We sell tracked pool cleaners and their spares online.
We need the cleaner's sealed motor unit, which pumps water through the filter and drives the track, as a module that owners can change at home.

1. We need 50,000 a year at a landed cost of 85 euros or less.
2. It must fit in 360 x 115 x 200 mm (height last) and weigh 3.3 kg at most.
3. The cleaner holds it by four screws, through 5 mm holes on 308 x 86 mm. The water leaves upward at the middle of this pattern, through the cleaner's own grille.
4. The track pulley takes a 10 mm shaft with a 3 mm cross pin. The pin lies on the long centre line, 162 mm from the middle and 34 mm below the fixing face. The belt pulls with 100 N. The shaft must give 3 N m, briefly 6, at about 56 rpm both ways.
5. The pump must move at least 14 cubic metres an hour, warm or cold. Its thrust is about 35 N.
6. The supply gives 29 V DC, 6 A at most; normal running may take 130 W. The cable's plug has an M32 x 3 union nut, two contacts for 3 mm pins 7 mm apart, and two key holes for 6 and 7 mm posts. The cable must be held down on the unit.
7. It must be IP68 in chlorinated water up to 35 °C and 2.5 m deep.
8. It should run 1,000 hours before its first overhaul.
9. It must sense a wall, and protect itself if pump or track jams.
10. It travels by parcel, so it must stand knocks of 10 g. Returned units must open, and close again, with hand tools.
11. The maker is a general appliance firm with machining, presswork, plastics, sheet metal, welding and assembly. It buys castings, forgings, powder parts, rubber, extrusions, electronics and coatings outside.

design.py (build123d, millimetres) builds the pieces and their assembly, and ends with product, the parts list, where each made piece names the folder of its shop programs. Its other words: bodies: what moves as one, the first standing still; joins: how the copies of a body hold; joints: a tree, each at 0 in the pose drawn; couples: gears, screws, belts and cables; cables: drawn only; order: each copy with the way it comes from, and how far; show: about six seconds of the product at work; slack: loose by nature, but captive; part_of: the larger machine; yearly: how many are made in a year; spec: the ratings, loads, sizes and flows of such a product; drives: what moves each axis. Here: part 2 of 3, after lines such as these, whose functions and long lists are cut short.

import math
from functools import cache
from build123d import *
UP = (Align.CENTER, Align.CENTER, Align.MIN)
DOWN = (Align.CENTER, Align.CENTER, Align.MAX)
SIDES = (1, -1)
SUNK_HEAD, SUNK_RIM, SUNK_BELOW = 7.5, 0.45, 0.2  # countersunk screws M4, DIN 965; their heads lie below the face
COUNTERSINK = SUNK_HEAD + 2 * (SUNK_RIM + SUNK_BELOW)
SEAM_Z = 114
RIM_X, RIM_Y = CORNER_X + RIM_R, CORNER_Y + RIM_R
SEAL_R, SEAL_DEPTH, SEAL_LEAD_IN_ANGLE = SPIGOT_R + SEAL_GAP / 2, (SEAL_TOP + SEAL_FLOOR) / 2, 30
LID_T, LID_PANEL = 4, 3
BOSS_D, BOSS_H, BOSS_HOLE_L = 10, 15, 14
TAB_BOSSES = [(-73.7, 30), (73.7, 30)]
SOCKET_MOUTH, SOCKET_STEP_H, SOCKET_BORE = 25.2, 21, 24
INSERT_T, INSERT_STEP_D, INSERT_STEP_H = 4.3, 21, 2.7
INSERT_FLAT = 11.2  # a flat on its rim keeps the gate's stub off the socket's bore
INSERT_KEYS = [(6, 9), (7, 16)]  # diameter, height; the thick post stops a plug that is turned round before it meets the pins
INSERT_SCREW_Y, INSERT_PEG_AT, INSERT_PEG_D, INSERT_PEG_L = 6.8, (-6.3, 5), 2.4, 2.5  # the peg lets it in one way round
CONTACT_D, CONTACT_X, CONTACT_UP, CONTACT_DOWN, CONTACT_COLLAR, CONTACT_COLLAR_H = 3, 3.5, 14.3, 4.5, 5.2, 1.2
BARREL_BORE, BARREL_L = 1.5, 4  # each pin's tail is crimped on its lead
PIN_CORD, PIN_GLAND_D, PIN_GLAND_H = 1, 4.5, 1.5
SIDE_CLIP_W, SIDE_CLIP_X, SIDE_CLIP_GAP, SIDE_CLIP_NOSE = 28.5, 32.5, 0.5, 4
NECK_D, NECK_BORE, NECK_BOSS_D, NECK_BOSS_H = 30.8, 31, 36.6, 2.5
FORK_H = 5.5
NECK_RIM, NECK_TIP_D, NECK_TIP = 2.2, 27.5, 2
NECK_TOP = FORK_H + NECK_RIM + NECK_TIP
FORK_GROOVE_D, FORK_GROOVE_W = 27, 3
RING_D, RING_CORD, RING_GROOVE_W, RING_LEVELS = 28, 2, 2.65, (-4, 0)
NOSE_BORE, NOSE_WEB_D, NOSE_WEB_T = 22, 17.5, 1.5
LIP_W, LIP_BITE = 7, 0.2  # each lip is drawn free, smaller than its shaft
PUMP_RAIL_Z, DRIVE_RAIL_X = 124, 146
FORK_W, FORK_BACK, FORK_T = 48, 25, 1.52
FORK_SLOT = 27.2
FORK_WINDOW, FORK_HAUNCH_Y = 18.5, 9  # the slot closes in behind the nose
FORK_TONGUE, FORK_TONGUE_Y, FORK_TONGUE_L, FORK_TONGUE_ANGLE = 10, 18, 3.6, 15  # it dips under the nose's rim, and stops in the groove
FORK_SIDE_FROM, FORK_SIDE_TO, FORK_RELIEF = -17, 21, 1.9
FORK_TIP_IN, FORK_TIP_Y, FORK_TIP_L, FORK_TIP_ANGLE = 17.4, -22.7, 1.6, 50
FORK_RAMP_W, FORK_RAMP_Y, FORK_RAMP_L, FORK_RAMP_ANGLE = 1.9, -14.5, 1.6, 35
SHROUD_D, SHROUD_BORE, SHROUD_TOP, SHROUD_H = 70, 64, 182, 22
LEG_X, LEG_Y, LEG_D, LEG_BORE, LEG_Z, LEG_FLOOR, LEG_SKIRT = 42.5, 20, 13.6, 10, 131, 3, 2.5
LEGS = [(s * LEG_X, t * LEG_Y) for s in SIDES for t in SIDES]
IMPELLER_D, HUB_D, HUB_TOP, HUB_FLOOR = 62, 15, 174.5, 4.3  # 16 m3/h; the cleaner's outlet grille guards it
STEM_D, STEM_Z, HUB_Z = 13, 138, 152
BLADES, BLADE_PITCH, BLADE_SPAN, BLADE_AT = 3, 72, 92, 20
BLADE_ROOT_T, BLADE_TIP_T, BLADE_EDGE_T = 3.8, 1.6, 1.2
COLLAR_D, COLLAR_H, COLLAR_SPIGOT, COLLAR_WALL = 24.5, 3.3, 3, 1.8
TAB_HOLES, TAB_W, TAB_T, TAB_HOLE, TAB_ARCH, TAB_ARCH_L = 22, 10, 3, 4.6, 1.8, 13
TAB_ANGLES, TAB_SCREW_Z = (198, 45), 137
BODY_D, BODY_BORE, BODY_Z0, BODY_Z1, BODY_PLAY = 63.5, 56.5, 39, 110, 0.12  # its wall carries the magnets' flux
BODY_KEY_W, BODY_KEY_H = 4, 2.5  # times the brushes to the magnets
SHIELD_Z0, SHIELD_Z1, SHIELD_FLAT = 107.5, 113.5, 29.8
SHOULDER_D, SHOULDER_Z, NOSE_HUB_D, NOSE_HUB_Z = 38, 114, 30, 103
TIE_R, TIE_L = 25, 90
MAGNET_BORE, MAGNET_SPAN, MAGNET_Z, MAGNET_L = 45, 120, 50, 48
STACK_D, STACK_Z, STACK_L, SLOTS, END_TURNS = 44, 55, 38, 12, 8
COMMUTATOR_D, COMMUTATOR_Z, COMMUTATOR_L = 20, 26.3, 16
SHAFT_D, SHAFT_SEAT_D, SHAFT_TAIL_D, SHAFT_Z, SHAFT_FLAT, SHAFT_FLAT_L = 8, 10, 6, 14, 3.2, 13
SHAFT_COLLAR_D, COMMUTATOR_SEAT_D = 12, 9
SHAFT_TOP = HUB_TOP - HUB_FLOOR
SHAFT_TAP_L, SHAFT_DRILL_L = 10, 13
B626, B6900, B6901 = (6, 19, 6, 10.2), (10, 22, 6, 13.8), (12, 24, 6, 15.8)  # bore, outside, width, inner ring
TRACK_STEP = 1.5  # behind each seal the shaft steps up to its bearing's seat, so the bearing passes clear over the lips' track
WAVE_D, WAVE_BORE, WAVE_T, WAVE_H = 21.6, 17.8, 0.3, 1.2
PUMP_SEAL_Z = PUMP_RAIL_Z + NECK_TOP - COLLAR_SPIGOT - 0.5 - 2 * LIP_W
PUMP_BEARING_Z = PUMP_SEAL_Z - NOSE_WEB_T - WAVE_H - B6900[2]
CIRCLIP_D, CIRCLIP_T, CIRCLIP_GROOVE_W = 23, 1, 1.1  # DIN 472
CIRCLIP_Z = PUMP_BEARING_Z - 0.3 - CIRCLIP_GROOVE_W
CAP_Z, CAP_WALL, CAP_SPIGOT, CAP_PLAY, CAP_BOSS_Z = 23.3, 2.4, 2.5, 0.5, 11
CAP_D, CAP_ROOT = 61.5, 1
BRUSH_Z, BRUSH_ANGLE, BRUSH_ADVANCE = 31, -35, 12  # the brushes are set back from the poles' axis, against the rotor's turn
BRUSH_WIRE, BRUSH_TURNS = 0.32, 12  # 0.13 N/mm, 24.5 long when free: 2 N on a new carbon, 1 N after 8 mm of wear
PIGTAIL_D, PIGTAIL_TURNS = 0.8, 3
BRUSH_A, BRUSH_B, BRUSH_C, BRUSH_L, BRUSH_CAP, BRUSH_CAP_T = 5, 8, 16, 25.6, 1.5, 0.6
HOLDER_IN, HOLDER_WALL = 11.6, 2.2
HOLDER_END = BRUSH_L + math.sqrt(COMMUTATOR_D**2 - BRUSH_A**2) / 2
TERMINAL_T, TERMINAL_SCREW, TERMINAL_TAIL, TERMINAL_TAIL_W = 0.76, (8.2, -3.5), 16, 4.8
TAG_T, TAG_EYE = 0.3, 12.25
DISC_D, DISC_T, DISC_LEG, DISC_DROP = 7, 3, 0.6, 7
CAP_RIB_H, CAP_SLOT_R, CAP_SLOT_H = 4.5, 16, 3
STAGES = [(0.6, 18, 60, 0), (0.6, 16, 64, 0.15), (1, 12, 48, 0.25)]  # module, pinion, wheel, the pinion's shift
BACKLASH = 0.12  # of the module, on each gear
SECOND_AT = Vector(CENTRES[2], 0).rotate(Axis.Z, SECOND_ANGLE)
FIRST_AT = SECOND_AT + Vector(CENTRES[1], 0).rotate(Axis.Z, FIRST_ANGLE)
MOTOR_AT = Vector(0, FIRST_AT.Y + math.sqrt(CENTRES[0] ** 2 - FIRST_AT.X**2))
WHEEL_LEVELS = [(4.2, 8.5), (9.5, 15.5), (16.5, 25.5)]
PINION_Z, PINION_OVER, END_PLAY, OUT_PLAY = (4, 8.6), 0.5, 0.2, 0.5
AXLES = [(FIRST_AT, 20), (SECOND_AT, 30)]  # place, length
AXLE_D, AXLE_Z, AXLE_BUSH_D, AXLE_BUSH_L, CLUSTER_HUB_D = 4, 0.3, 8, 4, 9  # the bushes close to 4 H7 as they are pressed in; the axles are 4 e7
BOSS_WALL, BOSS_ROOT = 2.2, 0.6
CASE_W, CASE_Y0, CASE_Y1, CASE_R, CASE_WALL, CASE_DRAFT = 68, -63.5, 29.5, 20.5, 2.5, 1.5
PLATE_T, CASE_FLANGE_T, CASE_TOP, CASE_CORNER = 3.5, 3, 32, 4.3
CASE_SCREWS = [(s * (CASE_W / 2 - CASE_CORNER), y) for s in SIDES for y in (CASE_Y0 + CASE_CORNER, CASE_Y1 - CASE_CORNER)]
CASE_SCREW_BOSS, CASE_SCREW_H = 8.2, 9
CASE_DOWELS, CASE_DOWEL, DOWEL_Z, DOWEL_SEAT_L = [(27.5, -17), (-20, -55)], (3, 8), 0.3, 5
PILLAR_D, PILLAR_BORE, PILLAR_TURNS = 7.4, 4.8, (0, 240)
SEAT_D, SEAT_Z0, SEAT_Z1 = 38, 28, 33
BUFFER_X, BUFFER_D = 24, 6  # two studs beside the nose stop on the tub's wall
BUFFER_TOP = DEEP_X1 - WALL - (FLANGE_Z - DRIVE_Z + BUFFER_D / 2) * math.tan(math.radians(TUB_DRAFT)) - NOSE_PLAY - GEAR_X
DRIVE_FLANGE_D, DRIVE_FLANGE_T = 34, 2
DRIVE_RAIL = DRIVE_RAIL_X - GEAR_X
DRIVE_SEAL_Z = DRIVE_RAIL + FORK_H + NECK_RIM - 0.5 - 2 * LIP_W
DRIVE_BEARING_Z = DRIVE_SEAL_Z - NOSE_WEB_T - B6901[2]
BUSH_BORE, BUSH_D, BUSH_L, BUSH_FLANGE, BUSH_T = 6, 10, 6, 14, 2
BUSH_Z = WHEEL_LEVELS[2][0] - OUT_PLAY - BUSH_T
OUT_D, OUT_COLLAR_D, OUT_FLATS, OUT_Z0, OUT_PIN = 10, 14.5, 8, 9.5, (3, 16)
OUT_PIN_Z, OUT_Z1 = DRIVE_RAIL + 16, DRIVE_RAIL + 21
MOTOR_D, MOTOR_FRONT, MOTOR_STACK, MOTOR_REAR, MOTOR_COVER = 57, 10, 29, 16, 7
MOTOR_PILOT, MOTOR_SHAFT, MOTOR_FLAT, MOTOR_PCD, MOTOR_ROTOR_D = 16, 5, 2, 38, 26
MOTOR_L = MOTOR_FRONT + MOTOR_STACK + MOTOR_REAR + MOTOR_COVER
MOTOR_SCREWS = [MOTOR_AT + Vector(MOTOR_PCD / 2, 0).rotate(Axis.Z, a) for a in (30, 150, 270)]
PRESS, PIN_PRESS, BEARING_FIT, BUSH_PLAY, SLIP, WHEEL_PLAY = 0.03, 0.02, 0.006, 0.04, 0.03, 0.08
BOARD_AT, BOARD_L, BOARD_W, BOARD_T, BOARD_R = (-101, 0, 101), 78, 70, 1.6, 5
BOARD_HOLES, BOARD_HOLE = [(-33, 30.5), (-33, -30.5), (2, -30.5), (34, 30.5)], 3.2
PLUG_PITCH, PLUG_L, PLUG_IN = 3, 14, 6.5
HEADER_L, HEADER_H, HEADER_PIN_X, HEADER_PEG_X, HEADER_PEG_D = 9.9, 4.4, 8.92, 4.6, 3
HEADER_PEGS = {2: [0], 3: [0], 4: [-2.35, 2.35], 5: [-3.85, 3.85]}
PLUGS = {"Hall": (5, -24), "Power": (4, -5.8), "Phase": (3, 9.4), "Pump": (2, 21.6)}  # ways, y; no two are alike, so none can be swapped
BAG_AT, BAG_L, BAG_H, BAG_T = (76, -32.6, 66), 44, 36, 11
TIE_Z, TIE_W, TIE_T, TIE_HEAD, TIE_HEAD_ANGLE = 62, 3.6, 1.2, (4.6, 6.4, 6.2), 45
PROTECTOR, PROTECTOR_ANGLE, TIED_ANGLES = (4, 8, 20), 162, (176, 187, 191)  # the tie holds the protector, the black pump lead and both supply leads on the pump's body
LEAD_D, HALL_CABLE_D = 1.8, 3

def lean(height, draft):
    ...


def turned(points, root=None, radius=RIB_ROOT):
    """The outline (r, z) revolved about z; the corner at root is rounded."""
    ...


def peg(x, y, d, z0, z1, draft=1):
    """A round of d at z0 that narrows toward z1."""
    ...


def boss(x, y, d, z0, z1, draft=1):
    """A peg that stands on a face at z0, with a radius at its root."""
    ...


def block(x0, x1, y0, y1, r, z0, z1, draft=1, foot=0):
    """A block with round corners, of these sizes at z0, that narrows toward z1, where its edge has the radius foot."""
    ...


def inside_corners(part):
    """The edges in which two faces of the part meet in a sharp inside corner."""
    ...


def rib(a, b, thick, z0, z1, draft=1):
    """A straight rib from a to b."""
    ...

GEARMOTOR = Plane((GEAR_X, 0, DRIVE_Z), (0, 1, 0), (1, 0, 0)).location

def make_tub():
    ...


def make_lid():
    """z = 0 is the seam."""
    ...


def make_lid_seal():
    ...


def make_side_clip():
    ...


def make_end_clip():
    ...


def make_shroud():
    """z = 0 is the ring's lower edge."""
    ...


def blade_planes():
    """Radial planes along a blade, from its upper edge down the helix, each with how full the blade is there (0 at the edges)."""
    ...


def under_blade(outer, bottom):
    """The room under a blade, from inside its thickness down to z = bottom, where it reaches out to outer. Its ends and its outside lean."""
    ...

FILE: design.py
@cache
def make_impeller():
    """z = 0 is the hub's top."""
    root, tip, hub, stem = HUB_D / 2 - 1, IMPELLER_D / 2, HUB_Z - HUB_TOP, STEM_Z - HUB_TOP
    socket = SHAFT_FLAT_L - 1
    play = 0.05 + lean(socket, 0.7)
    with BuildPart() as blade:
        for plane, full in blade_planes():
            with BuildSketch(plane):
                Polygon((root, 0), (root, -2 * BLADE_EDGE_T - (BLADE_ROOT_T - 2 * BLADE_EDGE_T) * full), (tip, -BLADE_EDGE_T - (BLADE_TIP_T - BLADE_EDGE_T) * full), (tip, 0), align=None)
        loft()
    with BuildPart() as skirt:  # under each blade the hub's draft runs the other way
        add(peg(0, 0, HUB_D + 0.9, 0, hub, 0.7))
        add(under_blade(tip, hub - 1), mode=Mode.INTERSECT)
    with BuildPart() as impeller:
        add(turned([(0, 0), (HUB_D / 2 - 0.3, 0), (HUB_D / 2 + 0.05, hub), (STEM_D / 2, hub - 2), (STEM_D / 2 - 0.2, stem), (0, stem)]))
        with PolarLocations(0, BLADES):
            add([blade.part, skirt.part])
        with BuildSketch(Plane.XY.offset(-HUB_FLOOR - socket)):  # the shaft's flat drives it
            Circle(SHAFT_D / 2 + play)
            with Locations((SHAFT_FLAT + play, 0)):
                Rectangle(SHAFT_D, SHAFT_D, align=(Align.MIN, Align.CENTER), mode=Mode.SUBTRACT)
        extrude(amount=socket, taper=0.7, mode=Mode.SUBTRACT)
        add(peg(0, 0, SHAFT_D + 1.2, stem, -HUB_FLOOR - socket), mode=Mode.SUBTRACT)
        CounterSinkHole(2.15, COUNTERSINK / 2, HUB_FLOOR, 90)
    return impeller.part


@cache
def make_collar():
    """z = 0 lies on the nose. The impeller's stem keeps it from lifting out."""
    r, seat = COLLAR_D / 2, (NOSE_BORE + 0.1) / 2
    with BuildPart() as collar:
        add(turned([(SHAFT_D / 2 + 0.3, COLLAR_H), (r - 0.1, COLLAR_H), (r, 0), (seat, 0), (seat, 0.5 - COLLAR_SPIGOT), (seat - 0.3, -COLLAR_SPIGOT),
                    (seat - COLLAR_WALL, -COLLAR_SPIGOT), (seat - COLLAR_WALL - 0.15, COLLAR_H - COLLAR_WALL), (SHAFT_D / 2 + 0.3, COLLAR_H - COLLAR_WALL)]))
        fillet(collar.faces().sort_by(Axis.Z)[-1].outer_wire().edges(), 1.2)
    return collar.part


def tab_arch(level):
    """All that lies under the tab's face at this level, which is arched over the cable."""
    middle = TAB_HOLES / 2
    with BuildPart() as part:
        with BuildSketch(Plane.XZ) as side:
            with BuildLine():
                ThreePointArc((middle - TAB_ARCH_L / 2, level), (middle, level + TAB_ARCH), (middle + TAB_ARCH_L / 2, level))
                Polyline((middle + TAB_ARCH_L / 2, level), (3 * TAB_HOLES, level), (3 * TAB_HOLES, -40), (-2 * TAB_HOLES, -40), (-2 * TAB_HOLES, level), (middle - TAB_ARCH_L / 2, level))
            make_face()
            fillet(side.vertices().filter_by_position(Axis.X, 0, TAB_HOLES), 4)
        extrude(amount=2 * TAB_HOLES, both=True)
    return part.part


@cache
def make_cable_tab():
    with BuildPart() as tab:
        with BuildSketch(), Locations((TAB_HOLES / 2, 0)):
            SlotCenterToCenter(TAB_HOLES, TAB_W)
        extrude(amount=2 * TAB_T, taper=2)
        add(tab_arch(TAB_T), mode=Mode.INTERSECT)
        add(tab_arch(0), mode=Mode.SUBTRACT)
        for x in (0, TAB_HOLES):
            add(peg(x, 0, TAB_HOLE + 0.2, 2 * TAB_T, -1), mode=Mode.SUBTRACT)
    return tab.part


FORK_FLAT_X, FORK_FLAT_Y = FORK_W / 2 - 2 * FORK_T, FORK_BACK - 2 * FORK_T  # where the turned-down edges begin
FORK_LEG = FORK_H - 2 * FORK_T


def fork_outline(side=0, back=0, tip=0, ramp=0, tongue=0):
    """The fork's flat face, with so much added for each bent edge."""
    slot, x, y = FORK_SLOT / 2, FORK_FLAT_X, FORK_FLAT_Y
    neck, slit, window = x - FORK_T / 2, FORK_RAMP_Y + FORK_T, FORK_TONGUE / 2 + FORK_RELIEF
    half = [(FORK_TONGUE / 2, FORK_TONGUE_Y - tongue), (FORK_TONGUE / 2, FORK_WINDOW), (window, FORK_WINDOW), (window, FORK_HAUNCH_Y + slot - window), (slot, FORK_HAUNCH_Y),
            (slot, FORK_RAMP_Y - ramp), (slot + FORK_RAMP_W, FORK_RAMP_Y - ramp), (slot + FORK_RAMP_W, slit),
            (FORK_TIP_IN, slit), (FORK_TIP_IN, FORK_TIP_Y - tip), (FORK_W / 2, FORK_TIP_Y - tip), (FORK_W / 2, FORK_SIDE_FROM - FORK_RELIEF), (neck, FORK_SIDE_FROM - FORK_RELIEF), (neck, FORK_SIDE_FROM),
            (x + side, FORK_SIDE_FROM), (x + side, FORK_SIDE_TO), (neck, FORK_SIDE_TO), (neck, y + back)]
    return half + [(-u, v) for u, v in reversed(half)]


def bent_edge(a, b, angle, leg):
    """An edge bent on along the line a to b of a sheet whose top is z = 0; it goes on to the right of the line, and down if the angle is negative."""
    run = Vector(*b) - Vector(*a)
    out = Vector(run.Y, -run.X).normalized()
    way = 1 if angle > 0 else -1
    centre = Vector(0, FORK_T if way > 0 else -2 * FORK_T)
    inner, outer = [[centre + Vector(0, -way * r).rotate(Axis.Z, angle * k / 2) for k in range(3)] for r in (FORK_T, 2 * FORK_T)]
    on = Vector(leg, 0).rotate(Axis.Z, angle)
    with BuildPart() as part:
        with BuildSketch(Plane((*a, 0), out, -run)):
            with BuildLine():
                ThreePointArc(*inner)
                ThreePointArc(*outer)
                Line(inner[0], outer[0])
                Polyline(inner[2], inner[2] + on, outer[2] + on, outer[2])
            make_face()
        extrude(amount=run.length, dir=run.normalized())
    return part.part


def fork_bends():
    """Start, end, angle and straight length of each bent edge."""
    slot, x, y = FORK_SLOT / 2, FORK_FLAT_X, FORK_FLAT_Y
    right = [((x, FORK_SIDE_FROM), (x, FORK_SIDE_TO), -90, FORK_LEG), ((FORK_TIP_IN, FORK_TIP_Y), (FORK_W / 2, FORK_TIP_Y), FORK_TIP_ANGLE, FORK_TIP_L),
             ((slot, FORK_RAMP_Y), (slot + FORK_RAMP_W, FORK_RAMP_Y), -FORK_RAMP_ANGLE, FORK_RAMP_L)]
    left = [((-b[0], b[1]), (-a[0], a[1]), angle, leg) for a, b, angle, leg in right]
    tongue = ((-FORK_TONGUE / 2, FORK_TONGUE_Y), (FORK_TONGUE / 2, FORK_TONGUE_Y), -FORK_TONGUE_ANGLE, FORK_TONGUE_L)
    return [tongue, ((x - FORK_T / 2, y), (FORK_T / 2 - x, y), -90, FORK_LEG)] + right + left


@cache
def make_fork():
    """z = 0 is the top face, which lies under the nose's rim."""
    with BuildPart() as fork:
        with BuildSketch():
            Polygon(*fork_outline(), align=None)
        extrude(amount=FORK_T, dir=(0, 0, -1))
        for bend in fork_bends():
            add(bent_edge(*bend))
    return fork.part


def neck_outline(rail):
    """The outside (r, z) of a nose, from its lower O-ring up to its rim."""
    r, ring, groove = NECK_D / 2, RING_D / 2, FORK_GROOVE_D / 2
    points = []
    for z in RING_LEVELS:
        points += [(r, z - RING_GROOVE_W / 2), (ring, z - RING_GROOVE_W / 2), (ring, z + RING_GROOVE_W / 2), (r, z + RING_GROOVE_W / 2)]
    points += [(r, FORK_H - FORK_GROOVE_W), (groove, FORK_H - FORK_GROOVE_W), (groove, FORK_H), (r, FORK_H), (r, FORK_H + NECK_RIM - 0.6), (r - 0.6, FORK_H + NECK_RIM)]
    return [(r, z + rail) for r, z in points]


def nose_bore(top, seals, bottom, bearing):
    """The inside (r, z) of a nose, from its tip down: the seals' seat, a web, and the bearing's seat of this diameter."""
    r, web, seat = NOSE_BORE / 2, NOSE_WEB_D / 2, bearing / 2
    return [(r + 0.3, top), (r, top - 0.9), (r, seals), (web, seals), (web, seals - NOSE_WEB_T), (seat, seals - NOSE_WEB_T), (seat, bottom + 0.4), (seat + 0.4, bottom)]


def shield_outline():
    """The outside (r, z) of the pump's nose under the lid, from its hub to the foot of its neck."""
    r, spigot = BODY_D / 2, (BODY_BORE - BODY_PLAY) / 2
    return [(NOSE_HUB_D / 2 - 0.5, NOSE_HUB_Z), (NOSE_HUB_D / 2, SHIELD_Z0), (spigot - 0.4, SHIELD_Z0), (spigot, SHIELD_Z0 + 0.4), (spigot, BODY_Z1), (r, BODY_Z1),
            (r, SHIELD_Z1 - 0.5), (r - 0.5, SHIELD_Z1), (SHOULDER_D / 2, SHIELD_Z1), (SHOULDER_D / 2, SHOULDER_Z), (NECK_D / 2, SHOULDER_Z)]


@cache
def make_pump_nose():
    """It is also the motor's front end shield; z = 0 lies on the body's end."""
    top = PUMP_RAIL_Z + NECK_TOP
    tip = [(NECK_TIP_D / 2, top - NECK_TIP), (NECK_TIP_D / 2, top - 0.4), (NECK_TIP_D / 2 - 0.4, top)]
    with BuildPart() as nose:
        add(turned([(r, z - BODY_Z1) for r, z in shield_outline() + neck_outline(PUMP_RAIL_Z) + tip + nose_bore(top, PUMP_SEAL_Z, NOSE_HUB_Z, B6900[1])]))
        with Locations((0, 0, CIRCLIP_Z - BODY_Z1)):
            Cylinder(CIRCLIP_D / 2, CIRCLIP_GROOVE_W, align=UP, mode=Mode.SUBTRACT)
        with Locations((-SHIELD_FLAT, 0, 0)):
            Box(10, BODY_D, SHIELD_Z1 - BODY_Z1, align=(Align.MAX, Align.CENTER, Align.MIN), mode=Mode.SUBTRACT)
        with GridLocations(1, 2 * TIE_R, 1, 2):
            Cylinder(2, 20, mode=Mode.SUBTRACT)  # M4
    return nose.part


def drive_nose_root():
    """The outside (r, z) of the drive's nose in the gear case: its flange and its press seat."""
    r, seat, bottom = DRIVE_FLANGE_D / 2, (NECK_BORE + 0.05) / 2, SEAT_Z0 - DRIVE_FLANGE_T
    return [(r - 0.3, bottom), (r, bottom + 0.3), (r, SEAT_Z0), (seat, SEAT_Z0), (seat, SEAT_Z1 - 0.4), (NECK_D / 2, SEAT_Z1)]


@cache
def make_drive_nose():
    with BuildPart() as nose:
        add(turned(drive_nose_root() + neck_outline(DRIVE_RAIL) + nose_bore(DRIVE_RAIL + FORK_H + NECK_RIM, DRIVE_SEAL_Z, SEAT_Z0 - DRIVE_FLANGE_T, B6901[1] + SLIP)))
    return nose.part


def cross_recess(top, size):
    with BuildPart() as part:
        for turn in (0, 90):
            with BuildSketch(Plane.XZ.rotated((0, 0, turn))):
                Polygon((-size / 2, top), (-size / 8, top - size / 2), (size / 8, top - size / 2), (size / 2, top), align=None)
            extrude(amount=size / 9, both=True)
    return part.part


def pan_screw(d, length, head, high, point=False):
    """ISO 7045, or a tapping screw with its point."""
    tip = [(0, -length), (0.1 * d, -length), (d / 2, 0.8 * d - length)] if point else [(0, -length), (0.39 * d, -length), (d / 2, 0.12 * d - length)]
    with BuildPart() as screw:
        add(turned(tip + [(d / 2, 0), (head / 2, 0), (head / 2, high), (0, high)]))
        fillet(screw.edges().sort_by(Axis.Z)[-1], 0.55 * high)
        add(cross_recess(high, d), mode=Mode.SUBTRACT)
    return screw.part


def sunk_screw(length):
    """M4, DIN 965."""
    with BuildPart() as screw:
        add(turned([(0, -length), (1.55, -length), (2, 0.5 - length), (2, 2 - SUNK_HEAD / 2 - SUNK_RIM), (SUNK_HEAD / 2, -SUNK_RIM), (SUNK_HEAD / 2, 0), (0, 0)]))
        add(cross_recess(0, 4), mode=Mode.SUBTRACT)
    return screw.part


# Pump motor


@cache
def make_pump_body():
    r, bore, length = BODY_D / 2, BODY_BORE / 2, BODY_Z1 - BODY_Z0
    with BuildPart() as body:
        add(turned([(bore + 0.4, 0), (r - 0.3, 0), (r, 0.3), (r, length - 0.3), (r - 0.3, length), (bore + 0.4, length), (bore, length - 0.4), (bore, 0.4)]))
        Box(BODY_KEY_W, BODY_D, BODY_KEY_H, align=(Align.CENTER, Align.MIN, Align.MIN), mode=Mode.SUBTRACT)
    return body.part


def make_magnet():
    with BuildPart() as magnet:
        with BuildSketch(Plane.XZ.rotated((0, 0, -MAGNET_SPAN / 2))):
            Polygon((MAGNET_BORE / 2, 0), (BODY_BORE / 2 - 0.03, 0), (BODY_BORE / 2 - 0.03, MAGNET_L), (MAGNET_BORE / 2, MAGNET_L), align=None)
        revolve(axis=Axis.Z, revolution_arc=MAGNET_SPAN)
    return magnet.part


def armature_slots():
    with BuildSketch() as slots:
        with PolarLocations(0, SLOTS):
            Polygon((10.5, -1.4), (20, -3.8), (20, 3.8), (10.5, 1.4), align=None)
    return slots.sketch


def make_armature_stack():
    with BuildPart() as stack:
        with BuildSketch():
            Circle(STACK_D / 2)
            Circle((SHAFT_SEAT_D - PRESS) / 2, mode=Mode.SUBTRACT)
            add(armature_slots(), mode=Mode.SUBTRACT)
            with PolarLocations(STACK_D / 2 - 1, SLOTS):
                Rectangle(3, 2, mode=Mode.SUBTRACT)
        extrude(amount=STACK_L)
    return stack.part


def make_armature_winding():
    neck = COMMUTATOR_Z + COMMUTATOR_L - STACK_Z
    with BuildPart() as winding:  # the coils are one solid
        extrude(armature_slots(), amount=STACK_L)
        add(turned([(7, STACK_L), (20.5, STACK_L), (20, STACK_L + END_TURNS / 2), (16, STACK_L + END_TURNS), (9, STACK_L + END_TURNS)]))
        add(turned([(7, 0), (20.5, 0), (20, -END_TURNS / 2), (16, -END_TURNS), (10, -END_TURNS - 3), (11, neck), (9, neck), (7, -END_TURNS)]))
    return winding.part


def make_commutator():
    r, bore = COMMUTATOR_D / 2, (COMMUTATOR_SEAT_D - PRESS) / 2
    with BuildPart() as commutator:
        add(turned([(bore, 0), (r, 0), (r, COMMUTATOR_L - 3), (r + 1.5, COMMUTATOR_L - 3), (r + 1.5, COMMUTATOR_L), (bore, COMMUTATOR_L)]))
        with PolarLocations(r + 0.5, SLOTS, 15):
            Box(2.4, 0.5, COMMUTATOR_L, align=UP, mode=Mode.SUBTRACT)
    return commutator.part


def pump_shaft_steps():
    """Diameter, lower and upper end of the shaft's tail, commutator seat, stack seat, collar, bearing seat and seal track, from z = 0 at its lower end."""
    levels = [z - SHAFT_Z for z in (SHAFT_Z, SHAFT_Z + B626[2], COMMUTATOR_Z + COMMUTATOR_L, STACK_Z + STACK_L, PUMP_BEARING_Z, PUMP_BEARING_Z + B6900[2], SHAFT_TOP)]
    return list(zip((SHAFT_TAIL_D + BEARING_FIT, COMMUTATOR_SEAT_D, SHAFT_SEAT_D, SHAFT_COLLAR_D, B6900[0] + BEARING_FIT, SHAFT_D), levels, levels[1:]))


@cache
def make_pump_shaft():
    """z = 0 is its lower end. Commutator and stack are each pressed over a knurl of their own, up to a shoulder."""
    *lower, (collar, _, high), (seat, _, step), (track, _, top) = pump_shaft_steps()
    outline = [point for d, z0, z1 in lower for point in ((d / 2 - 0.3, z0), (d / 2, z0 + 0.3), (d / 2, z1))]
    outline += [(collar / 2, outline[-1][1]), (collar / 2, high), (seat / 2, high), (seat / 2, step), (track / 2, step + TRACK_STEP), (track / 2, top - 1.5), (track / 2 - 0.6, top)]
    with BuildPart() as shaft:
        add(turned([(0, 0), *outline, (2.2, top), (2, top - 0.3), (2, top - SHAFT_TAP_L), (1.65, top - SHAFT_TAP_L), (1.65, top - SHAFT_DRILL_L), (0, top - SHAFT_DRILL_L - 1)]))
        with Locations((SHAFT_FLAT, 0, top)):
            Box(SHAFT_D, SHAFT_D, SHAFT_FLAT_L, align=(Align.MIN, Align.CENTER, Align.MAX), mode=Mode.SUBTRACT)
    return shaft.part


def brush_way(turn):
    """x across the brush, y up, z out along the holder that points this way; the origin lies on the motor's axis."""
    return Location((0, 0, 0), (0, 0, turn)) * Plane((0, 0, BRUSH_Z), (0, 1, 0), (1, 0, 0)).location


def brush_tunnel():
    """The carbon's guide, the seat of its cap, and the hole of the terminal's screw."""
    w, h, seat = BRUSH_A / 2 + 0.1, BRUSH_B / 2 + 0.1, BRUSH_CAP / 2
    with BuildPart() as tunnel:
        add(block(-w - 0.18, w + 0.18, -h - 0.18, h + 0.18, 0, HOLDER_END, HOLDER_IN - 3, 0.5))
        add(block(-w - seat, w + seat, -h - seat, h + seat, 0, HOLDER_END, HOLDER_END - BRUSH_CAP_T))
        add(peg(*TERMINAL_SCREW, 2.4, HOLDER_END, HOLDER_END - 9.8, 0.5))
    return tunnel.part

@cache
def make_brush_cap():
    """The motor's rear cap, with its brush holders along x."""
    r, spigot, seat, floor = CAP_D / 2, (BODY_BORE - CAP_PLAY) / 2, (B626[1] - 2 * PRESS) / 2, CAP_Z + CAP_WALL
    top, half, roof = BODY_Z0 + CAP_SPIGOT, BRUSH_A / 2 + HOLDER_WALL + 0.3, BRUSH_Z + BRUSH_B / 2 + HOLDER_WALL
    with BuildPart() as cap:
        add(turned([(0, CAP_BOSS_Z), (seat + CAP_WALL - 0.2, CAP_BOSS_Z), (seat + CAP_WALL + 0.2, CAP_Z), (r - 0.3, CAP_Z), (r, BODY_Z0), (spigot, BODY_Z0), (spigot, top - 0.5), (spigot - 0.4, top),
                    (spigot - 1.6, top), (spigot - 1.9, floor), (0, floor)]))
        for turn in (0, 180):
            with Locations(Location((0, 0, 0), (0, 0, turn))):
                add(block(HOLDER_IN, HOLDER_END + 1, -half, half, 0, CAP_Z, roof, 0.6))
                add(block(HOLDER_END - 11.5, HOLDER_END + 1, 0, TERMINAL_SCREW[0] + 3.4, 0, CAP_Z, BRUSH_Z + TERMINAL_SCREW[1] + 3.4, 0.6))
                with Locations((HOLDER_END, 0, BRUSH_Z)):
                    Box(2, BODY_D, BODY_D, align=(Align.MIN, Align.CENTER, Align.CENTER), mode=Mode.SUBTRACT)
        with PolarLocations(TIE_R, 2, 90 - BRUSH_ANGLE):
            add(peg(0, 0, 8.4, floor - 0.5, BODY_Z0 - 1, 0.6))
        corners = inside_corners(cap.part).filter_by(lambda edge: math.hypot(*tuple(edge @ 0.5)[:2]) < spigot - 1)
        fillet(corners.filter_by(lambda edge: edge.bounding_box().min.Z < floor + 0.1), CAP_ROOT)
        add(turned([(0, floor), (seat + 0.9, floor), (seat + 0.3, SHAFT_Z + B626[2] + 1), (seat, SHAFT_Z + B626[2]), (seat, SHAFT_Z), (seat - 2, SHAFT_Z), (seat - 2, SHAFT_Z - 0.8), (0, SHAFT_Z - 0.8)]), mode=Mode.SUBTRACT)
        with PolarLocations(BODY_BORE / 2 - 0.7, 6, 30):  # crush ribs centre it in the body
            add(peg(0, 0, 1.4, BODY_Z0, top - 0.6, 3))
        with PolarLocations(0, 1, 90 - BRUSH_ANGLE):
            add(rib((spigot - 1, 0), (r - 0.4, 0), BODY_KEY_W - 0.3, BODY_Z0, BODY_Z0 + BODY_KEY_H - 0.6, 3))
        with PolarLocations(0, 2, 90 - BRUSH_ANGLE):
            add(rib((seat + 1, 0), (TIE_R - 5, 0), 1.8, CAP_Z, CAP_Z - CAP_RIB_H))
            add(peg(TIE_R, 0, 4.6, top, CAP_Z - 1, 0.5), mode=Mode.SUBTRACT)
            add(rib((CAP_SLOT_R, -2), (CAP_SLOT_R, 2), LEAD_D, CAP_Z - CAP_RIB_H + CAP_SLOT_H, CAP_Z - CAP_RIB_H, -0.55), mode=Mode.SUBTRACT)  # grips the far brush's lead
        add([brush_tunnel().moved(brush_way(turn)) for turn in (0, 180)], mode=Mode.SUBTRACT)
    return cap.part


def terminal_outline():
    """Corners (x, y, radius) of the plate that closes a brush holder, with its tail."""
    left, right, top, low, tail = -BRUSH_A / 2 - 2, TERMINAL_SCREW[0] + 3.4, BRUSH_B / 2 + 1.5, CAP_Z - BRUSH_Z + 0.6, TERMINAL_TAIL_W / 2
    return [(left, top, 1), (left, low, 1), (-tail, low, 0.5), (-tail, -TERMINAL_TAIL, 1), (tail, -TERMINAL_TAIL, 1), (tail, low, 0.5), (right, low, 2), (right, 0.5, 2), (-left, top, 2)]


TERMINAL_HOLES = [(3.1, TERMINAL_SCREW), (1.8, (0, TERMINAL_TAIL_W / 2 - TERMINAL_TAIL))]


@cache
def make_brush_terminal():
    with BuildPart() as terminal:
        with BuildSketch() as outline:
            Polygon(*[(x, y) for x, y, _ in terminal_outline()], align=None)
            for x, y, r in terminal_outline():
                fillet(outline.vertices().sort_by_distance((x, y, 0))[0], r)
            for d, at in TERMINAL_HOLES:
                with Locations(at):
                    Circle(d / 2, mode=Mode.SUBTRACT)
        extrude(amount=TERMINAL_T)
    return terminal.part


def make_brush_end():
    with BuildPart() as cap:
        Box(BRUSH_A + BRUSH_CAP, BRUSH_B + BRUSH_CAP, BRUSH_CAP_T, align=UP)
        fillet(cap.edges().filter_by(Axis.Z), 1)
        Cylinder(1, BRUSH_CAP_T + 1, align=UP)  # rivet that grips the lead
    return cap.part


def coil(wire, radius, turns):
    """A coil in the room between a brush's end and its carbon."""
    rise = BRUSH_L - BRUSH_C - BRUSH_CAP_T - wire - 0.04
    with BuildPart() as part:
        with BuildLine():
            helix = Helix(rise / turns, rise, radius, center=(0, 0, BRUSH_CAP_T + 0.02 + wire / 2))
        with BuildSketch(Plane(origin=helix @ 0, z_dir=helix % 0)):
            Circle(wire / 2)
        sweep(is_frenet=True)
    return part.part


def make_brush_spring():
    return coil(BRUSH_WIRE, BRUSH_A / 2 - 0.3 - BRUSH_WIRE / 2, BRUSH_TURNS)


def make_brush_lead():
    """The pigtail lies coiled in the spring, and pays out as the carbon wears."""
    return coil(PIGTAIL_D, 1 + PIGTAIL_D / 2, PIGTAIL_TURNS)


def make_brush_carbon():
    with BuildPart() as carbon:
        with Locations((0, 0, BRUSH_L)):
            Box(BRUSH_A, BRUSH_B, BRUSH_C, align=DOWN)
        chamfer(carbon.faces().sort_by(Axis.Z)[0].edges(), 0.5)
        with Locations(Location((0, 0, HOLDER_END), (90, 0, 0))):
            Cylinder(COMMUTATOR_D / 2, 2 * BRUSH_B, mode=Mode.SUBTRACT)
    return carbon.part


def make_solder_tag():
    with BuildPart() as tag:
        with BuildSketch():
            Circle(3.5)
            with Locations((TAG_EYE / 2, 0)):
                SlotCenterToCenter(TAG_EYE, 3.5)
            Circle(2.15, mode=Mode.SUBTRACT)
            with Locations((TAG_EYE, 0)):
                Circle(0.8, mode=Mode.SUBTRACT)
        extrude(amount=TAG_T)
    return tag.part


# Each capacitor hangs between a solder tag on the frame and a brush terminal.
DISC_FROM = Vector(TAG_EYE - 2, -TIE_R, CAP_Z - TAG_T - DISC_LEG / 2)
DISC_TO = Vector(HOLDER_END - DISC_LEG / 2, -1, DISC_FROM.Z).rotate(Axis.Z, BRUSH_ANGLE)
DISC_PLACE = Plane((DISC_FROM + DISC_TO) / 2, DISC_TO - DISC_FROM, (0, 0, 1)).location


def make_capacitor():
    reach = (DISC_TO - DISC_FROM).length / 2
    with BuildPart() as capacitor:
        with Locations(Location((0, 0, -DISC_DROP), (90, 0, 0))):
            Cylinder(DISC_D / 2, DISC_T)
        fillet(capacitor.edges().filter_by(GeomType.CIRCLE), 1.1)
        for s in SIDES:
            with BuildLine():
                FilletPolyline((s * 2, 0, -DISC_DROP), (s * 2, 0, 0), (s * reach, 0, 0), *[(reach, 0, -5)] * (s > 0), radius=1.2)
            with BuildSketch(Plane.XY.offset(-DISC_DROP)), Locations((s * 2, 0)):
                Circle(DISC_LEG / 2)
            sweep()
    return capacitor.part


# Gearmotor


def gear_outline(module, teeth, shift=0):
    """Involute teeth of 20 degrees, one of them on +x."""
    pitch, pressure = module * teeth / 2, math.radians(20)
    base, root, tip = pitch * math.cos(pressure), pitch + module * (shift - 1.25), pitch + module * (shift + 1)
    half = (math.pi / 2 + 2 * shift * math.tan(pressure) - BACKLASH) / teeth + math.tan(pressure) - pressure
    start = base if teeth < 30 else root  # a pinion's flanks are radial below the base circle

    def flank(r, side, tooth):
        roll = math.acos(min(base / r, 1))
        return Vector(r, 0).rotate(Axis.Z, 360 * tooth / teeth + side * math.degrees(half - math.tan(roll) + roll))

    arcs = [(0, 0.12, 0.35), (0.35, 0.65, 1)] if root < start else [(0, 0.45, 1)]  # shares of the flank's height
    edges = []
    for tooth in range(teeth):
        for side in SIDES:
            edges += [Edge.make_three_point_arc(*[flank(start + (tip - start) * f, side, tooth) for f in arc]) for arc in arcs]
            if root < start:
                edges.append(Edge.make_line(flank(root, side, tooth), flank(base, side, tooth)))
        edges.append(Edge.make_three_point_arc(flank(tip, -1, tooth), Vector(tip, 0).rotate(Axis.Z, 360 * tooth / teeth), flank(tip, 1, tooth)))
        edges.append(Edge.make_three_point_arc(flank(root, 1, tooth), Vector(root, 0).rotate(Axis.Z, 360 * (tooth + 0.5) / teeth), flank(root, -1, tooth + 1)))
    return Face(Wire(edges))


def pinion_outline(stage):
    module, teeth, _, shift = STAGES[stage]
    return gear_outline(module, teeth, shift)


def wheel_outline(stage):
    module, _, teeth, shift = STAGES[stage]
    return gear_outline(module, teeth, -shift)


def gear_turns():
    """How motor pinion, first and second cluster and output wheel stand, so that tooth meets gap."""
    places, turns = [MOTOR_AT, FIRST_AT, SECOND_AT, Vector()], [0]
    for stage in (2, 1, 0):
        _, pinion, wheel, _ = STAGES[stage]
        run = places[stage + 1] - places[stage]
        line = math.degrees(math.atan2(run.Y, run.X))
        turns.insert(0, (line + ((line + 180 - turns[0]) * wheel - 180) / pinion) % (360 / pinion))
    return turns


def flatted(d, *flats):
    """A round with flats at these distances along x."""
    with BuildSketch() as section:
        Circle(d / 2)
        for x in flats:
            with Locations((x + math.copysign(d / 2, x), 0)):
                Rectangle(d, d, mode=Mode.SUBTRACT)
    return section.sketch


def raised(sketch, z0, z1):
    with BuildPart() as part:
        extrude(sketch.moved(Location((0, 0, z0))), amount=z1 - z0, dir=(0, 0, 1))
    return part.part


def pinion_bore():
    return flatted(MOTOR_SHAFT + 2 * SLIP, MOTOR_FLAT + SLIP)


def wheel_holes():
    with BuildSketch() as holes:
        add(flatted(OUT_D + 2 * WHEEL_PLAY, OUT_FLATS / 2 + WHEEL_PLAY, -OUT_FLATS / 2 - WHEEL_PLAY))
        with PolarLocations(13, 6):
            Circle(4)
    return holes.sketch


@cache
def make_motor_pinion():
    with BuildPart() as pinion:
        add(raised(pinion_outline(0), *PINION_Z))
        add(raised(pinion_bore(), *PINION_Z), mode=Mode.SUBTRACT)
    return pinion.part


def cluster_levels(stage):
    """Where a cluster's wheel begins and ends, and where its pinion ends."""
    return (*WHEEL_LEVELS[stage], WHEEL_LEVELS[stage + 1][1] + PINION_OVER)


def cluster_hub():
    """The second cluster's hub, which reaches down past the first wheel."""
    return boss(0, 0, CLUSTER_HUB_D, WHEEL_LEVELS[1][0], WHEEL_LEVELS[0][0], 0)


def cluster(stage):
    low, step, top = cluster_levels(stage)
    with BuildPart() as gear:
        add([raised(wheel_outline(stage), low, step), raised(pinion_outline(stage + 1), step, top)])
        if stage:
            add(cluster_hub())
        Cylinder(AXLE_D / 2, top, align=UP, mode=Mode.SUBTRACT)
    return gear.part


@cache
def make_first_cluster():
    return cluster(0)


@cache
def make_second_cluster():
    return cluster(1)


@cache
def make_output_wheel():
    with BuildPart() as wheel:
        add(raised(wheel_outline(2), *WHEEL_LEVELS[2]))
        add(raised(wheel_holes(), *WHEEL_LEVELS[2]), mode=Mode.SUBTRACT)
    return wheel.part


@cache
def make_output_shaft():
    tail, r, collar, (low, high) = (BUSH_BORE - BUSH_PLAY) / 2, OUT_D / 2, OUT_COLLAR_D / 2, WHEEL_LEVELS[2]
    seat, step = (B6901[0] + BEARING_FIT) / 2, DRIVE_BEARING_Z + B6901[2]
    with BuildPart() as shaft:
        add(turned([(0, OUT_Z0), (tail - 0.4, OUT_Z0), (tail, OUT_Z0 + 0.4), (tail, low), (r - 0.3, low), (r, low + 0.3), (r, high), (collar, high), (collar, DRIVE_BEARING_Z),
                    (seat, DRIVE_BEARING_Z), (seat, step), (r, step + TRACK_STEP), (r, OUT_Z1 - 1.8), (r - 0.7, OUT_Z1), (0, OUT_Z1)]))
        with Locations(*[(s * (OUT_FLATS + OUT_D) / 2, 0, low) for s in SIDES]):
            Box(OUT_D, OUT_D, high - low, align=UP, mode=Mode.SUBTRACT)
        with Locations(Location((0, 0, OUT_PIN_Z), (0, 90, 0))):
            Cylinder(OUT_PIN[0] / 2, 2 * OUT_D, mode=Mode.SUBTRACT)
    return shaft.part


def case_block(inset, r, z0, z1):
    return block(inset - CASE_W / 2, CASE_W / 2 - inset, CASE_Y0 + inset, CASE_Y1 - inset, r, z0, z1, CASE_DRAFT)


def axle_seats():
    """Place, mouth and floor of the gear case's seats for the axles' bushes."""
    return [(place, cluster_levels(stage)[2] + 2 * END_PLAY, cluster_levels(stage)[2] + END_PLAY + AXLE_BUSH_L) for stage, (place, _) in enumerate(AXLES)]


def gear_room():
    """The inside of the gear case; a pillar on its wall carries each dowel."""
    with BuildPart() as room:
        with BuildSketch(Plane.XY.offset(PLATE_T)) as plan:
            with Locations((0, (CASE_Y0 + CASE_Y1) / 2)):
                RectangleRounded(CASE_W - 2 * CASE_WALL, CASE_Y1 - CASE_Y0 - 2 * CASE_WALL, CASE_R - CASE_WALL)
            with Locations(*[Location((x, y, 0), (0, 0, turn)) * Location((PILLAR_D, 0, 0)) for (x, y), turn in zip(CASE_DOWELS, PILLAR_TURNS)]):
                SlotCenterToCenter(2 * PILLAR_D, PILLAR_D, mode=Mode.SUBTRACT)
            fillet([corner for place in CASE_DOWELS for corner in plan.vertices().sort_by_distance((*place, 0))[2:4]], 1.8)
        extrude(amount=CASE_TOP - CASE_WALL - PLATE_T)
        draft(room.faces().sort_by(Axis.Z)[1:-1], Plane.XY.offset(PLATE_T), CASE_DRAFT)
        fillet(room.faces().sort_by(Axis.Z)[-1].edges(), 0.8)
    return room.part


@cache
def make_gear_case():
    inside = CASE_TOP - CASE_WALL
    with BuildPart() as case:
        add(block(0.3 - CASE_W / 2, CASE_W / 2 - 0.3, CASE_Y0 + 0.3, CASE_Y1 - 0.3, CASE_R, PLATE_T, CASE_TOP, CASE_DRAFT, 3))
        add([case_block(0, CASE_CORNER, PLATE_T, PLATE_T + CASE_FLANGE_T)] + [peg(x, y, CASE_SCREW_BOSS, PLATE_T, PLATE_T + CASE_SCREW_H, 2) for x, y in CASE_SCREWS])
        add(gear_room(), mode=Mode.SUBTRACT)
        add([boss(0, 0, SEAT_D, CASE_TOP, SEAT_Z1, 5), peg(0, 0, SEAT_D, inside + 1, SEAT_Z0, 5)])
        add([boss(s * BUFFER_X, 0, BUFFER_D, CASE_TOP, BUFFER_TOP, 5) for s in SIDES])
        with Locations(*CASE_DOWELS):
            add(peg(0, 0, PILLAR_BORE, CASE_TOP, PLATE_T + DOWEL_SEAT_L, CASE_DRAFT), mode=Mode.SUBTRACT)
            Cylinder((CASE_DOWEL[0] - PIN_PRESS) / 2, PLATE_T + DOWEL_SEAT_L, align=UP, mode=Mode.SUBTRACT)
        for place, mouth, floor in axle_seats():
            add(boss(place.X, place.Y, AXLE_BUSH_D + 2 * BOSS_WALL + lean(inside - mouth, 2), inside, mouth, 2))
            add([peg(place.X, place.Y, AXLE_BUSH_D, mouth, floor, 0), peg(place.X, place.Y, AXLE_D + 1 + 2 * lean(CASE_TOP - floor, 3), CASE_TOP, floor, 3)], mode=Mode.SUBTRACT)
        add(turned([(0, SEAT_Z0), (NECK_BORE / 2 + 0.4, SEAT_Z0), (NECK_BORE / 2, SEAT_Z0 + 0.4), (NECK_BORE / 2, SEAT_Z1), (0, SEAT_Z1)]), mode=Mode.SUBTRACT)
        with Locations(*CASE_SCREWS):
            Cylinder(2, PLATE_T + CASE_SCREW_H, align=UP, mode=Mode.SUBTRACT)  # M4
    return case.part


def plate_bores():
    """Place, diameter and upper end of each reamed hole of the gear plate."""
    return [(place, AXLE_BUSH_D, PLATE_T) for place, _ in AXLES] + [(Vector(), BUSH_D, BUSH_Z), (MOTOR_AT, MOTOR_PILOT + SLIP, PLATE_T)] + [(Vector(place), CASE_DOWEL[0] + SLIP, PLATE_T) for place in CASE_DOWELS]


@cache
def make_gear_plate():
    with BuildPart() as plate:
        add(case_block(0, CASE_CORNER, 0, PLATE_T))
        add(boss(0, 0, BUSH_D + 2 * BOSS_WALL + 2 * lean(BUSH_Z - PLATE_T, 2), PLATE_T, BUSH_Z, 2))
        for place, d, top in plate_bores():
            with Locations(place):
                Cylinder(d / 2, top, align=UP, mode=Mode.SUBTRACT)
        add([peg(x, y, 4.7, PLATE_T, 0, 2) for x, y in CASE_SCREWS], mode=Mode.SUBTRACT)
        with Locations(*MOTOR_SCREWS):
            add(turned([(0, 0), (2.2, 0), (2.25, PLATE_T + 2.25 - COUNTERSINK / 2), (COUNTERSINK / 2, PLATE_T), (0, PLATE_T)]), mode=Mode.SUBTRACT)
    return plate.part


def make_motor_front():
    r, shaft = MOTOR_D / 2, MOTOR_SHAFT / 2 + 0.1
    with BuildPart() as bell:
        add(turned([(shaft, 2), (MOTOR_PILOT / 2 - 0.3, 2), (MOTOR_PILOT / 2, 1.7), (MOTOR_PILOT / 2, 0), (r - 0.5, 0), (r, -0.5), (r, -MOTOR_FRONT), (r - 3, -MOTOR_FRONT), (r - 3, -7), (shaft, -7)]))
        with Locations(*[place - MOTOR_AT for place in MOTOR_SCREWS]):
            Cylinder(2, 6, align=DOWN, mode=Mode.SUBTRACT)  # M4
    return bell.part


def make_motor_stator():
    r, bore, top, low = MOTOR_D / 2, MOTOR_ROTOR_D / 2 + 0.5, -MOTOR_FRONT, -MOTOR_FRONT - MOTOR_STACK
    return turned([(bore, top), (bore + 2, top), (bore + 3, top + 2.5), (r - 5, top + 2.5), (r - 4, top), (r, top), (r, low), (r - 4, low), (r - 5, low - 5), (bore + 3, low - 5), (bore + 2, low), (bore, low)])


def make_motor_rear():
    r, shaft, top, low = MOTOR_D / 2, MOTOR_SHAFT / 2 + 0.1, -MOTOR_FRONT - MOTOR_STACK, MOTOR_COVER - MOTOR_L
    return turned([(r - 3, top), (r, top), (r, low), (shaft, low), (shaft, low + 7), (r - 3, low + 7)])


def make_motor_cover():
    r, top = MOTOR_D / 2 - 1, MOTOR_COVER - MOTOR_L
    return turned([(r - 2, top), (r, top), (r, 1.5 - MOTOR_L), (r - 1.5, -MOTOR_L), (0, -MOTOR_L), (0, 2 - MOTOR_L), (r - 2, 2 - MOTOR_L)])


def make_motor_rotor():
    r, magnet, top, low, end = MOTOR_SHAFT / 2, MOTOR_ROTOR_D / 2, -MOTOR_FRONT, -MOTOR_FRONT - MOTOR_STACK, MOTOR_COVER - MOTOR_L
    with BuildPart() as rotor:
        add(turned([(0, PINION_Z[1]), (r - 0.3, PINION_Z[1]), (r, PINION_Z[1] - 0.3), (r, -7.1), (r + 2, -7.1), (r + 2, top), (magnet, top), (magnet, low),
                    (r + 2, low), (r + 2, end + 7.1), (r, end + 7.1), (r, end), (0, end)]))
        with Locations((MOTOR_FLAT, 0, PINION_Z[0])):
            Box(MOTOR_SHAFT, MOTOR_SHAFT, PINION_Z[1], align=(Align.MIN, Align.CENTER, Align.MIN), mode=Mode.SUBTRACT)
    return rotor.part


# Socket, board and plugs


@cache
def make_socket_insert():
    """z = 0 lies on the socket's floor. It traps each pin's collar and O-ring there; the two unequal posts key the cable's plug."""
    r, step = (SOCKET_BORE - 0.3) / 2, INSERT_STEP_D / 2
    collar, gland, bore, seat = CONTACT_COLLAR / 2 + 0.1, PIN_GLAND_D / 2, CONTACT_D / 2 + 0.05, CONTACT_COLLAR_H + 0.05
    with BuildPart() as insert:
        add(turned([(0, 0), (step - 0.3, 0), (step, 0.5), (step, INSERT_STEP_H), (r, INSERT_STEP_H), (r - 0.1, INSERT_T), (0, INSERT_T)]))
        add(block(INSERT_FLAT, SOCKET_BORE, -r, r, 0, INSERT_STEP_H, INSERT_T, -2), mode=Mode.SUBTRACT)
        add(peg(*INSERT_PEG_AT, INSERT_PEG_D, 0, -INSERT_PEG_L, 3))
        for s, (d, height) in zip(SIDES, INSERT_KEYS):
            add(peg(0, s * INSERT_SCREW_Y, d, INSERT_T, height))
            add(peg(0, s * INSERT_SCREW_Y, 2.4, 0, height - 1.6, 0.5), mode=Mode.SUBTRACT)
        with GridLocations(2 * CONTACT_X, 1, 2, 1):
            add(turned([(0, 0), (collar, 0), (collar, seat), (gland + 0.15, seat), (gland, seat + 0.25), (gland, seat + PIN_GLAND_H), (bore, seat + PIN_GLAND_H), (bore, INSERT_T), (0, INSERT_T)]), mode=Mode.SUBTRACT)
    return insert.part


def contact_outline():
    r, collar, bore = CONTACT_D / 2, CONTACT_COLLAR / 2, BARREL_BORE / 2
    return [(0, BARREL_L - CONTACT_DOWN), (bore, BARREL_L - CONTACT_DOWN), (bore, -CONTACT_DOWN), (r - 0.2, -CONTACT_DOWN), (r, 0.3 - CONTACT_DOWN), (r, 0), (collar, 0),
            (collar, CONTACT_COLLAR_H), (r, CONTACT_COLLAR_H), (r, CONTACT_UP - 1), (r - 0.6, CONTACT_UP), (0, CONTACT_UP)]


@cache
def make_contact_pin():
    return turned(contact_outline())


def way_places(ways):
    return [(k - (ways - 1) / 2) * PLUG_PITCH for k in range(ways)]


@cache
def make_control_board():
    with BuildPart() as board:
        with BuildSketch():
            RectangleRounded(BOARD_L, BOARD_W, BOARD_R)
            with Locations(*BOARD_HOLES):
                Circle(BOARD_HOLE / 2, mode=Mode.SUBTRACT)
            for ways, y in PLUGS.values():
                with Locations(*[(BOARD_L / 2 - HEADER_PIN_X, y + v) for v in way_places(ways)]):
                    Circle(0.51, mode=Mode.SUBTRACT)
                with Locations(*[(BOARD_L / 2 - HEADER_PEG_X, y + v) for v in HEADER_PEGS[ways]]):
                    Circle(HEADER_PEG_D / 2, mode=Mode.SUBTRACT)
        extrude(amount=BOARD_T)
    return board.part


def plug_nose(ways, play):
    """The plug's row of towers, the first of which has a cut corner as its key."""
    w, h = PLUG_PITCH * ways / 2 - 0.2 + play, 1.4 + play
    with BuildPart() as nose:
        with BuildSketch(Plane.YZ), Locations((0, HEADER_H / 2)):
            Polygon((-w, h), (-w, 0.8 - h), (0.8 - w, -h), (w, -h), (w, h), align=None)
        extrude(amount=-PLUG_IN - play)
    return nose.part


def header(ways):
    """Its mouth lies at x = 0 and faces +x; z = 0 is the board's top."""
    with BuildPart() as part:
        Box(HEADER_L, PLUG_PITCH * ways + 3.65, HEADER_H, align=(Align.MAX, Align.CENTER, Align.MIN))
        with BuildSketch(Plane.XZ):
            Polygon((-0.5, HEADER_H), (-2.3, HEADER_H + 0.7), (-2.8, HEADER_H + 0.7), (-2.8, HEADER_H), align=None)  # the latch's ramp
        extrude(amount=0.8, both=True)
        add(plug_nose(ways, 0.05), mode=Mode.SUBTRACT)
        with Locations(*[(-HEADER_PIN_X, y, 0) for y in way_places(ways)]):
            Box(0.64, 0.64, 3.2, align=DOWN)
        with Locations(*[(-HEADER_PEG_X, y, 0) for y in HEADER_PEGS[ways]]):
            Cylinder(HEADER_PEG_D / 2 - 0.05, 3.2, align=DOWN)
    return part.part


def plug(ways):
    back = PLUG_L - PLUG_IN
    with BuildPart() as part:
        add(plug_nose(ways, 0))
        with Locations((0, 0, HEADER_H / 2)):
            Box(back, PLUG_PITCH * ways + 0.85, 4, align=(Align.MIN, Align.CENTER, Align.CENTER))
        with BuildSketch(Plane.XZ):
            Polygon(*[(x, HEADER_H + z) for x, z in [(back - 1, -0.3), (back - 1, 1.6), (-4.5, 1.6), (-4.5, 0.9), (-3.3, 0.2), (-2.85, 0.2), (-2.85, 0.8), (back - 3, 0.8), (back - 3, -0.3)]], align=None)  # latch
        extrude(amount=1.5, both=True)
        with BuildSketch(Plane.YZ.offset(back)), Locations(*[(y, HEADER_H / 2) for y in way_places(ways)]):
            Circle(1.1)
        extrude(amount=-4, mode=Mode.SUBTRACT)
    return part.part


def make_desiccant():
    with BuildPart() as bag:
        Box(BAG_L, BAG_T, BAG_H)
        fillet(bag.edges(), BAG_T / 2 - 0.5)
        Box(BAG_L + 8, 0.8, BAG_H - 4)  # the crimped ends
    return bag.part


def make_pump_protector():
    """x points away from the pump's body."""
    with BuildPart() as protector:
        Box(*PROTECTOR, align=(Align.MIN, Align.CENTER, Align.CENTER))
        fillet(protector.edges().filter_by(Axis.Z), 1.5)
    return protector.part


def make_cable_tie():
    """It runs round the pump's body, and straight from there over the protector and the leads."""
    r, (thick, wide, _) = BODY_D / 2, PROTECTOR
    rounds = [(Vector(), r)] + [(Vector(r + thick - 1.5, s * (1.5 - wide / 2)).rotate(Axis.Z, PROTECTOR_ANGLE), 1.5) for s in SIDES]
    rounds += [(Vector(r + LEAD_D / 2, 0).rotate(Axis.Z, angle), LEAD_D / 2) for angle in TIED_ANGLES]
    pairs = list(zip(rounds, rounds[1:] + rounds[:1]))
    normals = [math.degrees(math.atan2((b - a).Y, (b - a).X) - math.acos((ra - rb) / (b - a).length)) for (a, ra), (b, rb) in pairs]
    with BuildPart() as tie:
        for out, mode in ((TIE_T, Mode.ADD), (0, Mode.SUBTRACT)):
            with BuildSketch():
                with BuildLine():
                    for ((a, ra), (b, rb)), start, end in zip(pairs, normals[-1:] + normals, normals):
                        arc = CenterArc(a, ra + out, start, (end - start) % 360)
                        Line(arc @ 1, b + Vector(rb + out, 0).rotate(Axis.Z, end))
                make_face()
            extrude(amount=TIE_W / 2, both=True, mode=mode)
        with PolarLocations(r, 1, TIE_HEAD_ANGLE):
            Box(*TIE_HEAD, align=(Align.MIN, Align.CENTER, Align.CENTER))
    return tie.part


# Standard parts


def make_lip_seal(d):
    """The open side with the spring faces +z, the water."""
    r, h, w = d / 2, (NOSE_BORE - d) / 2, LIP_W
    ring = [(0.93, 0), (1, 0.1), (1, 0.9), (0.93, 1), (0.76, 1), (0.72, 0.95), (0.72, 0.28)]
    lip = [(0.3, 0.28), (0.25, 0.42), (0.3, 0.56), (0.3, 0.76), (0.36, 0.8), (0.36, 0.88), (0.3, 0.95), (0.23, 0.95), (-LIP_BITE / w, 0.72), (0.205, 0.28), (0.22, 0)]
    with BuildPart() as seal:
        add(turned([(r + a * h, b * w) for a, b in ring] + [(r + a * w, b * w) for a, b in lip]))
        with Locations((0, 0, 0.66 * w)):
            Torus(r + 0.34 * w, 0.07 * w)  # garter spring
    return seal.part


def make_o_ring(bore, cord=RING_CORD):
    with BuildPart() as ring:
        Torus((bore + cord) / 2, cord / 2)
    return ring.part


def make_inner_ring(bearing):
    bore, _, width, ring = bearing
    return turned([(bore / 2, 0), (ring / 2, 0), (ring / 2, width), (bore / 2, width)])


def make_outer_ring(bearing):
    # balls and shields are one with this ring
    _, outside, width, ring = bearing
    r, inner = outside / 2, ring / 2 + 0.1
    return turned([(inner, 0.3), (r - 2, 0.3), (r - 2, 0), (r - 0.3, 0), (r, 0.3), (r, width - 0.3), (r - 0.3, width), (r - 2, width), (r - 2, width - 0.3), (inner, width - 0.3)])


def make_wave_washer():
    wave, turns = (WAVE_H - WAVE_T) / 2, [math.radians(10 * i) for i in range(36)]
    rims = [Edge.make_spline([(d / 2 * math.cos(a), d / 2 * math.sin(a), wave + wave * math.cos(3 * a)) for a in turns], periodic=True) for d in (WAVE_BORE, WAVE_D)]
    with BuildPart() as washer:
        extrude(Face.make_surface_from_curves(*rims), amount=WAVE_T, dir=(0, 0, 1))
    return washer.part


def make_circlip():
    r = CIRCLIP_D / 2
    with BuildPart() as clip_ring:
        with BuildSketch():
            Circle(r)
            with Locations((0.5, 0)):
                Circle(r - 2, mode=Mode.SUBTRACT)
            with Locations((r - 3.1, 2.9), (r - 3.1, -2.9)):
                Circle(2)
                Circle(1, mode=Mode.SUBTRACT)
            Rectangle(r, 1.6, align=(Align.MIN, Align.CENTER), mode=Mode.SUBTRACT)
        extrude(amount=CIRCLIP_T)
    return clip_ring.part


def make_bush():
    r, bore, low = (BUSH_D + PRESS) / 2, BUSH_BORE / 2, BUSH_T - BUSH_L
    return turned([(bore, low), (r - 0.3, low), (r, low + 0.3), (r, 0), (BUSH_FLANGE / 2, 0), (BUSH_FLANGE / 2, BUSH_T), (bore + 0.3, BUSH_T), (bore, BUSH_T - 0.3)])


def make_axle_bush():
    r, bore = (AXLE_BUSH_D + PRESS) / 2, AXLE_D / 2
    return turned([(bore + 0.2, 0), (r - 0.2, 0), (r, 0.2), (r, AXLE_BUSH_L - 0.2), (r - 0.2, AXLE_BUSH_L), (bore + 0.2, AXLE_BUSH_L), (bore, AXLE_BUSH_L - 0.2), (bore, 0.2)])


def make_dowel(d, length):
    return turned([(0, 0), (d / 2 - 0.3, 0), (d / 2, 0.3), (d / 2, length - 0.3), (d / 2 - 0.3, length), (0, length)])


def at(x=0, y=0, z=0, turn=0):
    return Location((x, y, z), (0, 0, turn))


FLIP = Location((0, 0, 0), (180, 0, 0))
TURNS = gear_turns()
SOCKET_FLOOR = SEAM_Z + LID_T
BOARD_TOP = BOARD_AT[2] + BOARD_T
PLUG_X = BOARD_AT[0] + BOARD_L / 2
PLUG_PLACES = {name: at(PLUG_X, y, BOARD_TOP) for name, (_, y) in PLUGS.items()}
BRUSH_PLACES = [brush_way(BRUSH_ANGLE + turn) * at(z=HOLDER_END) for turn in (0, 180)]
MOTOR = GEARMOTOR * at(MOTOR_AT.X, MOTOR_AT.Y)
PROTECTOR_PLACE = at(turn=PROTECTOR_ANGLE) * at(BODY_D / 2, 0, TIE_Z)


def clip_place(x, y, turn):
    return at(x, y, SEAM_Z, turn) * Location((0, 0, 0), (90, 0, 0))


if __name__ == "__main__":
    neck_ring, pin_ring, pump_lip, drive_lip = make_o_ring(RING_D), make_o_ring(CONTACT_D, PIN_CORD), make_lip_seal(SHAFT_D), make_lip_seal(OUT_D)
    magnet, tag, capacitor, axle_bush = make_magnet(), make_solder_tag(), make_capacitor(), make_axle_bush()
    brush_end, brush_spring, brush_lead, carbon = make_brush_end(), make_brush_spring(), make_brush_lead(), make_brush_carbon()
    tab_screw, shroud_screw = pan_screw(4.2, 16, 8, 3.4, True), pan_screw(3.5, 13, 6.6, 2.9, True)
    small_screw, board_screw = pan_screw(2.9, 9.5, 5.5, 2.4, True), pan_screw(2.9, 8, 5.5, 2.4, True)
    tie_screw, case_screw, motor_screw = pan_screw(4, TIE_L, 8, 3.1), pan_screw(4, 12, 8, 3.1), sunk_screw(8)
    assembly = Compound(children=[
        at() * make_tub(),  # Tub-1
        at(z=SEAM_Z) * make_lid(),  # Lid-1
        at(z=SEAM_Z - SEAL_DEPTH) * make_lid_seal(),  # Lid seal-1
        *[clip_place(t * SIDE_CLIP_X, s * RIM_Y, s * 90) * make_side_clip() for s in SIDES for t in SIDES],  # Side clip
        *[clip_place(s * RIM_X, 0, 90 - s * 90) * make_end_clip() for s in SIDES],  # End clip
        at(z=SHROUD_TOP - SHROUD_H) * make_shroud(),  # Shroud-1
        *[at(x, y, LEG_Z + LEG_FLOOR) * shroud_screw for x, y in LEGS],  # Shroud screw
        *[at(x, y, SEAM_Z + BOSS_H, turn) * make_cable_tab() for (x, y), turn in zip(TAB_BOSSES, TAB_ANGLES)],  # Cable tab
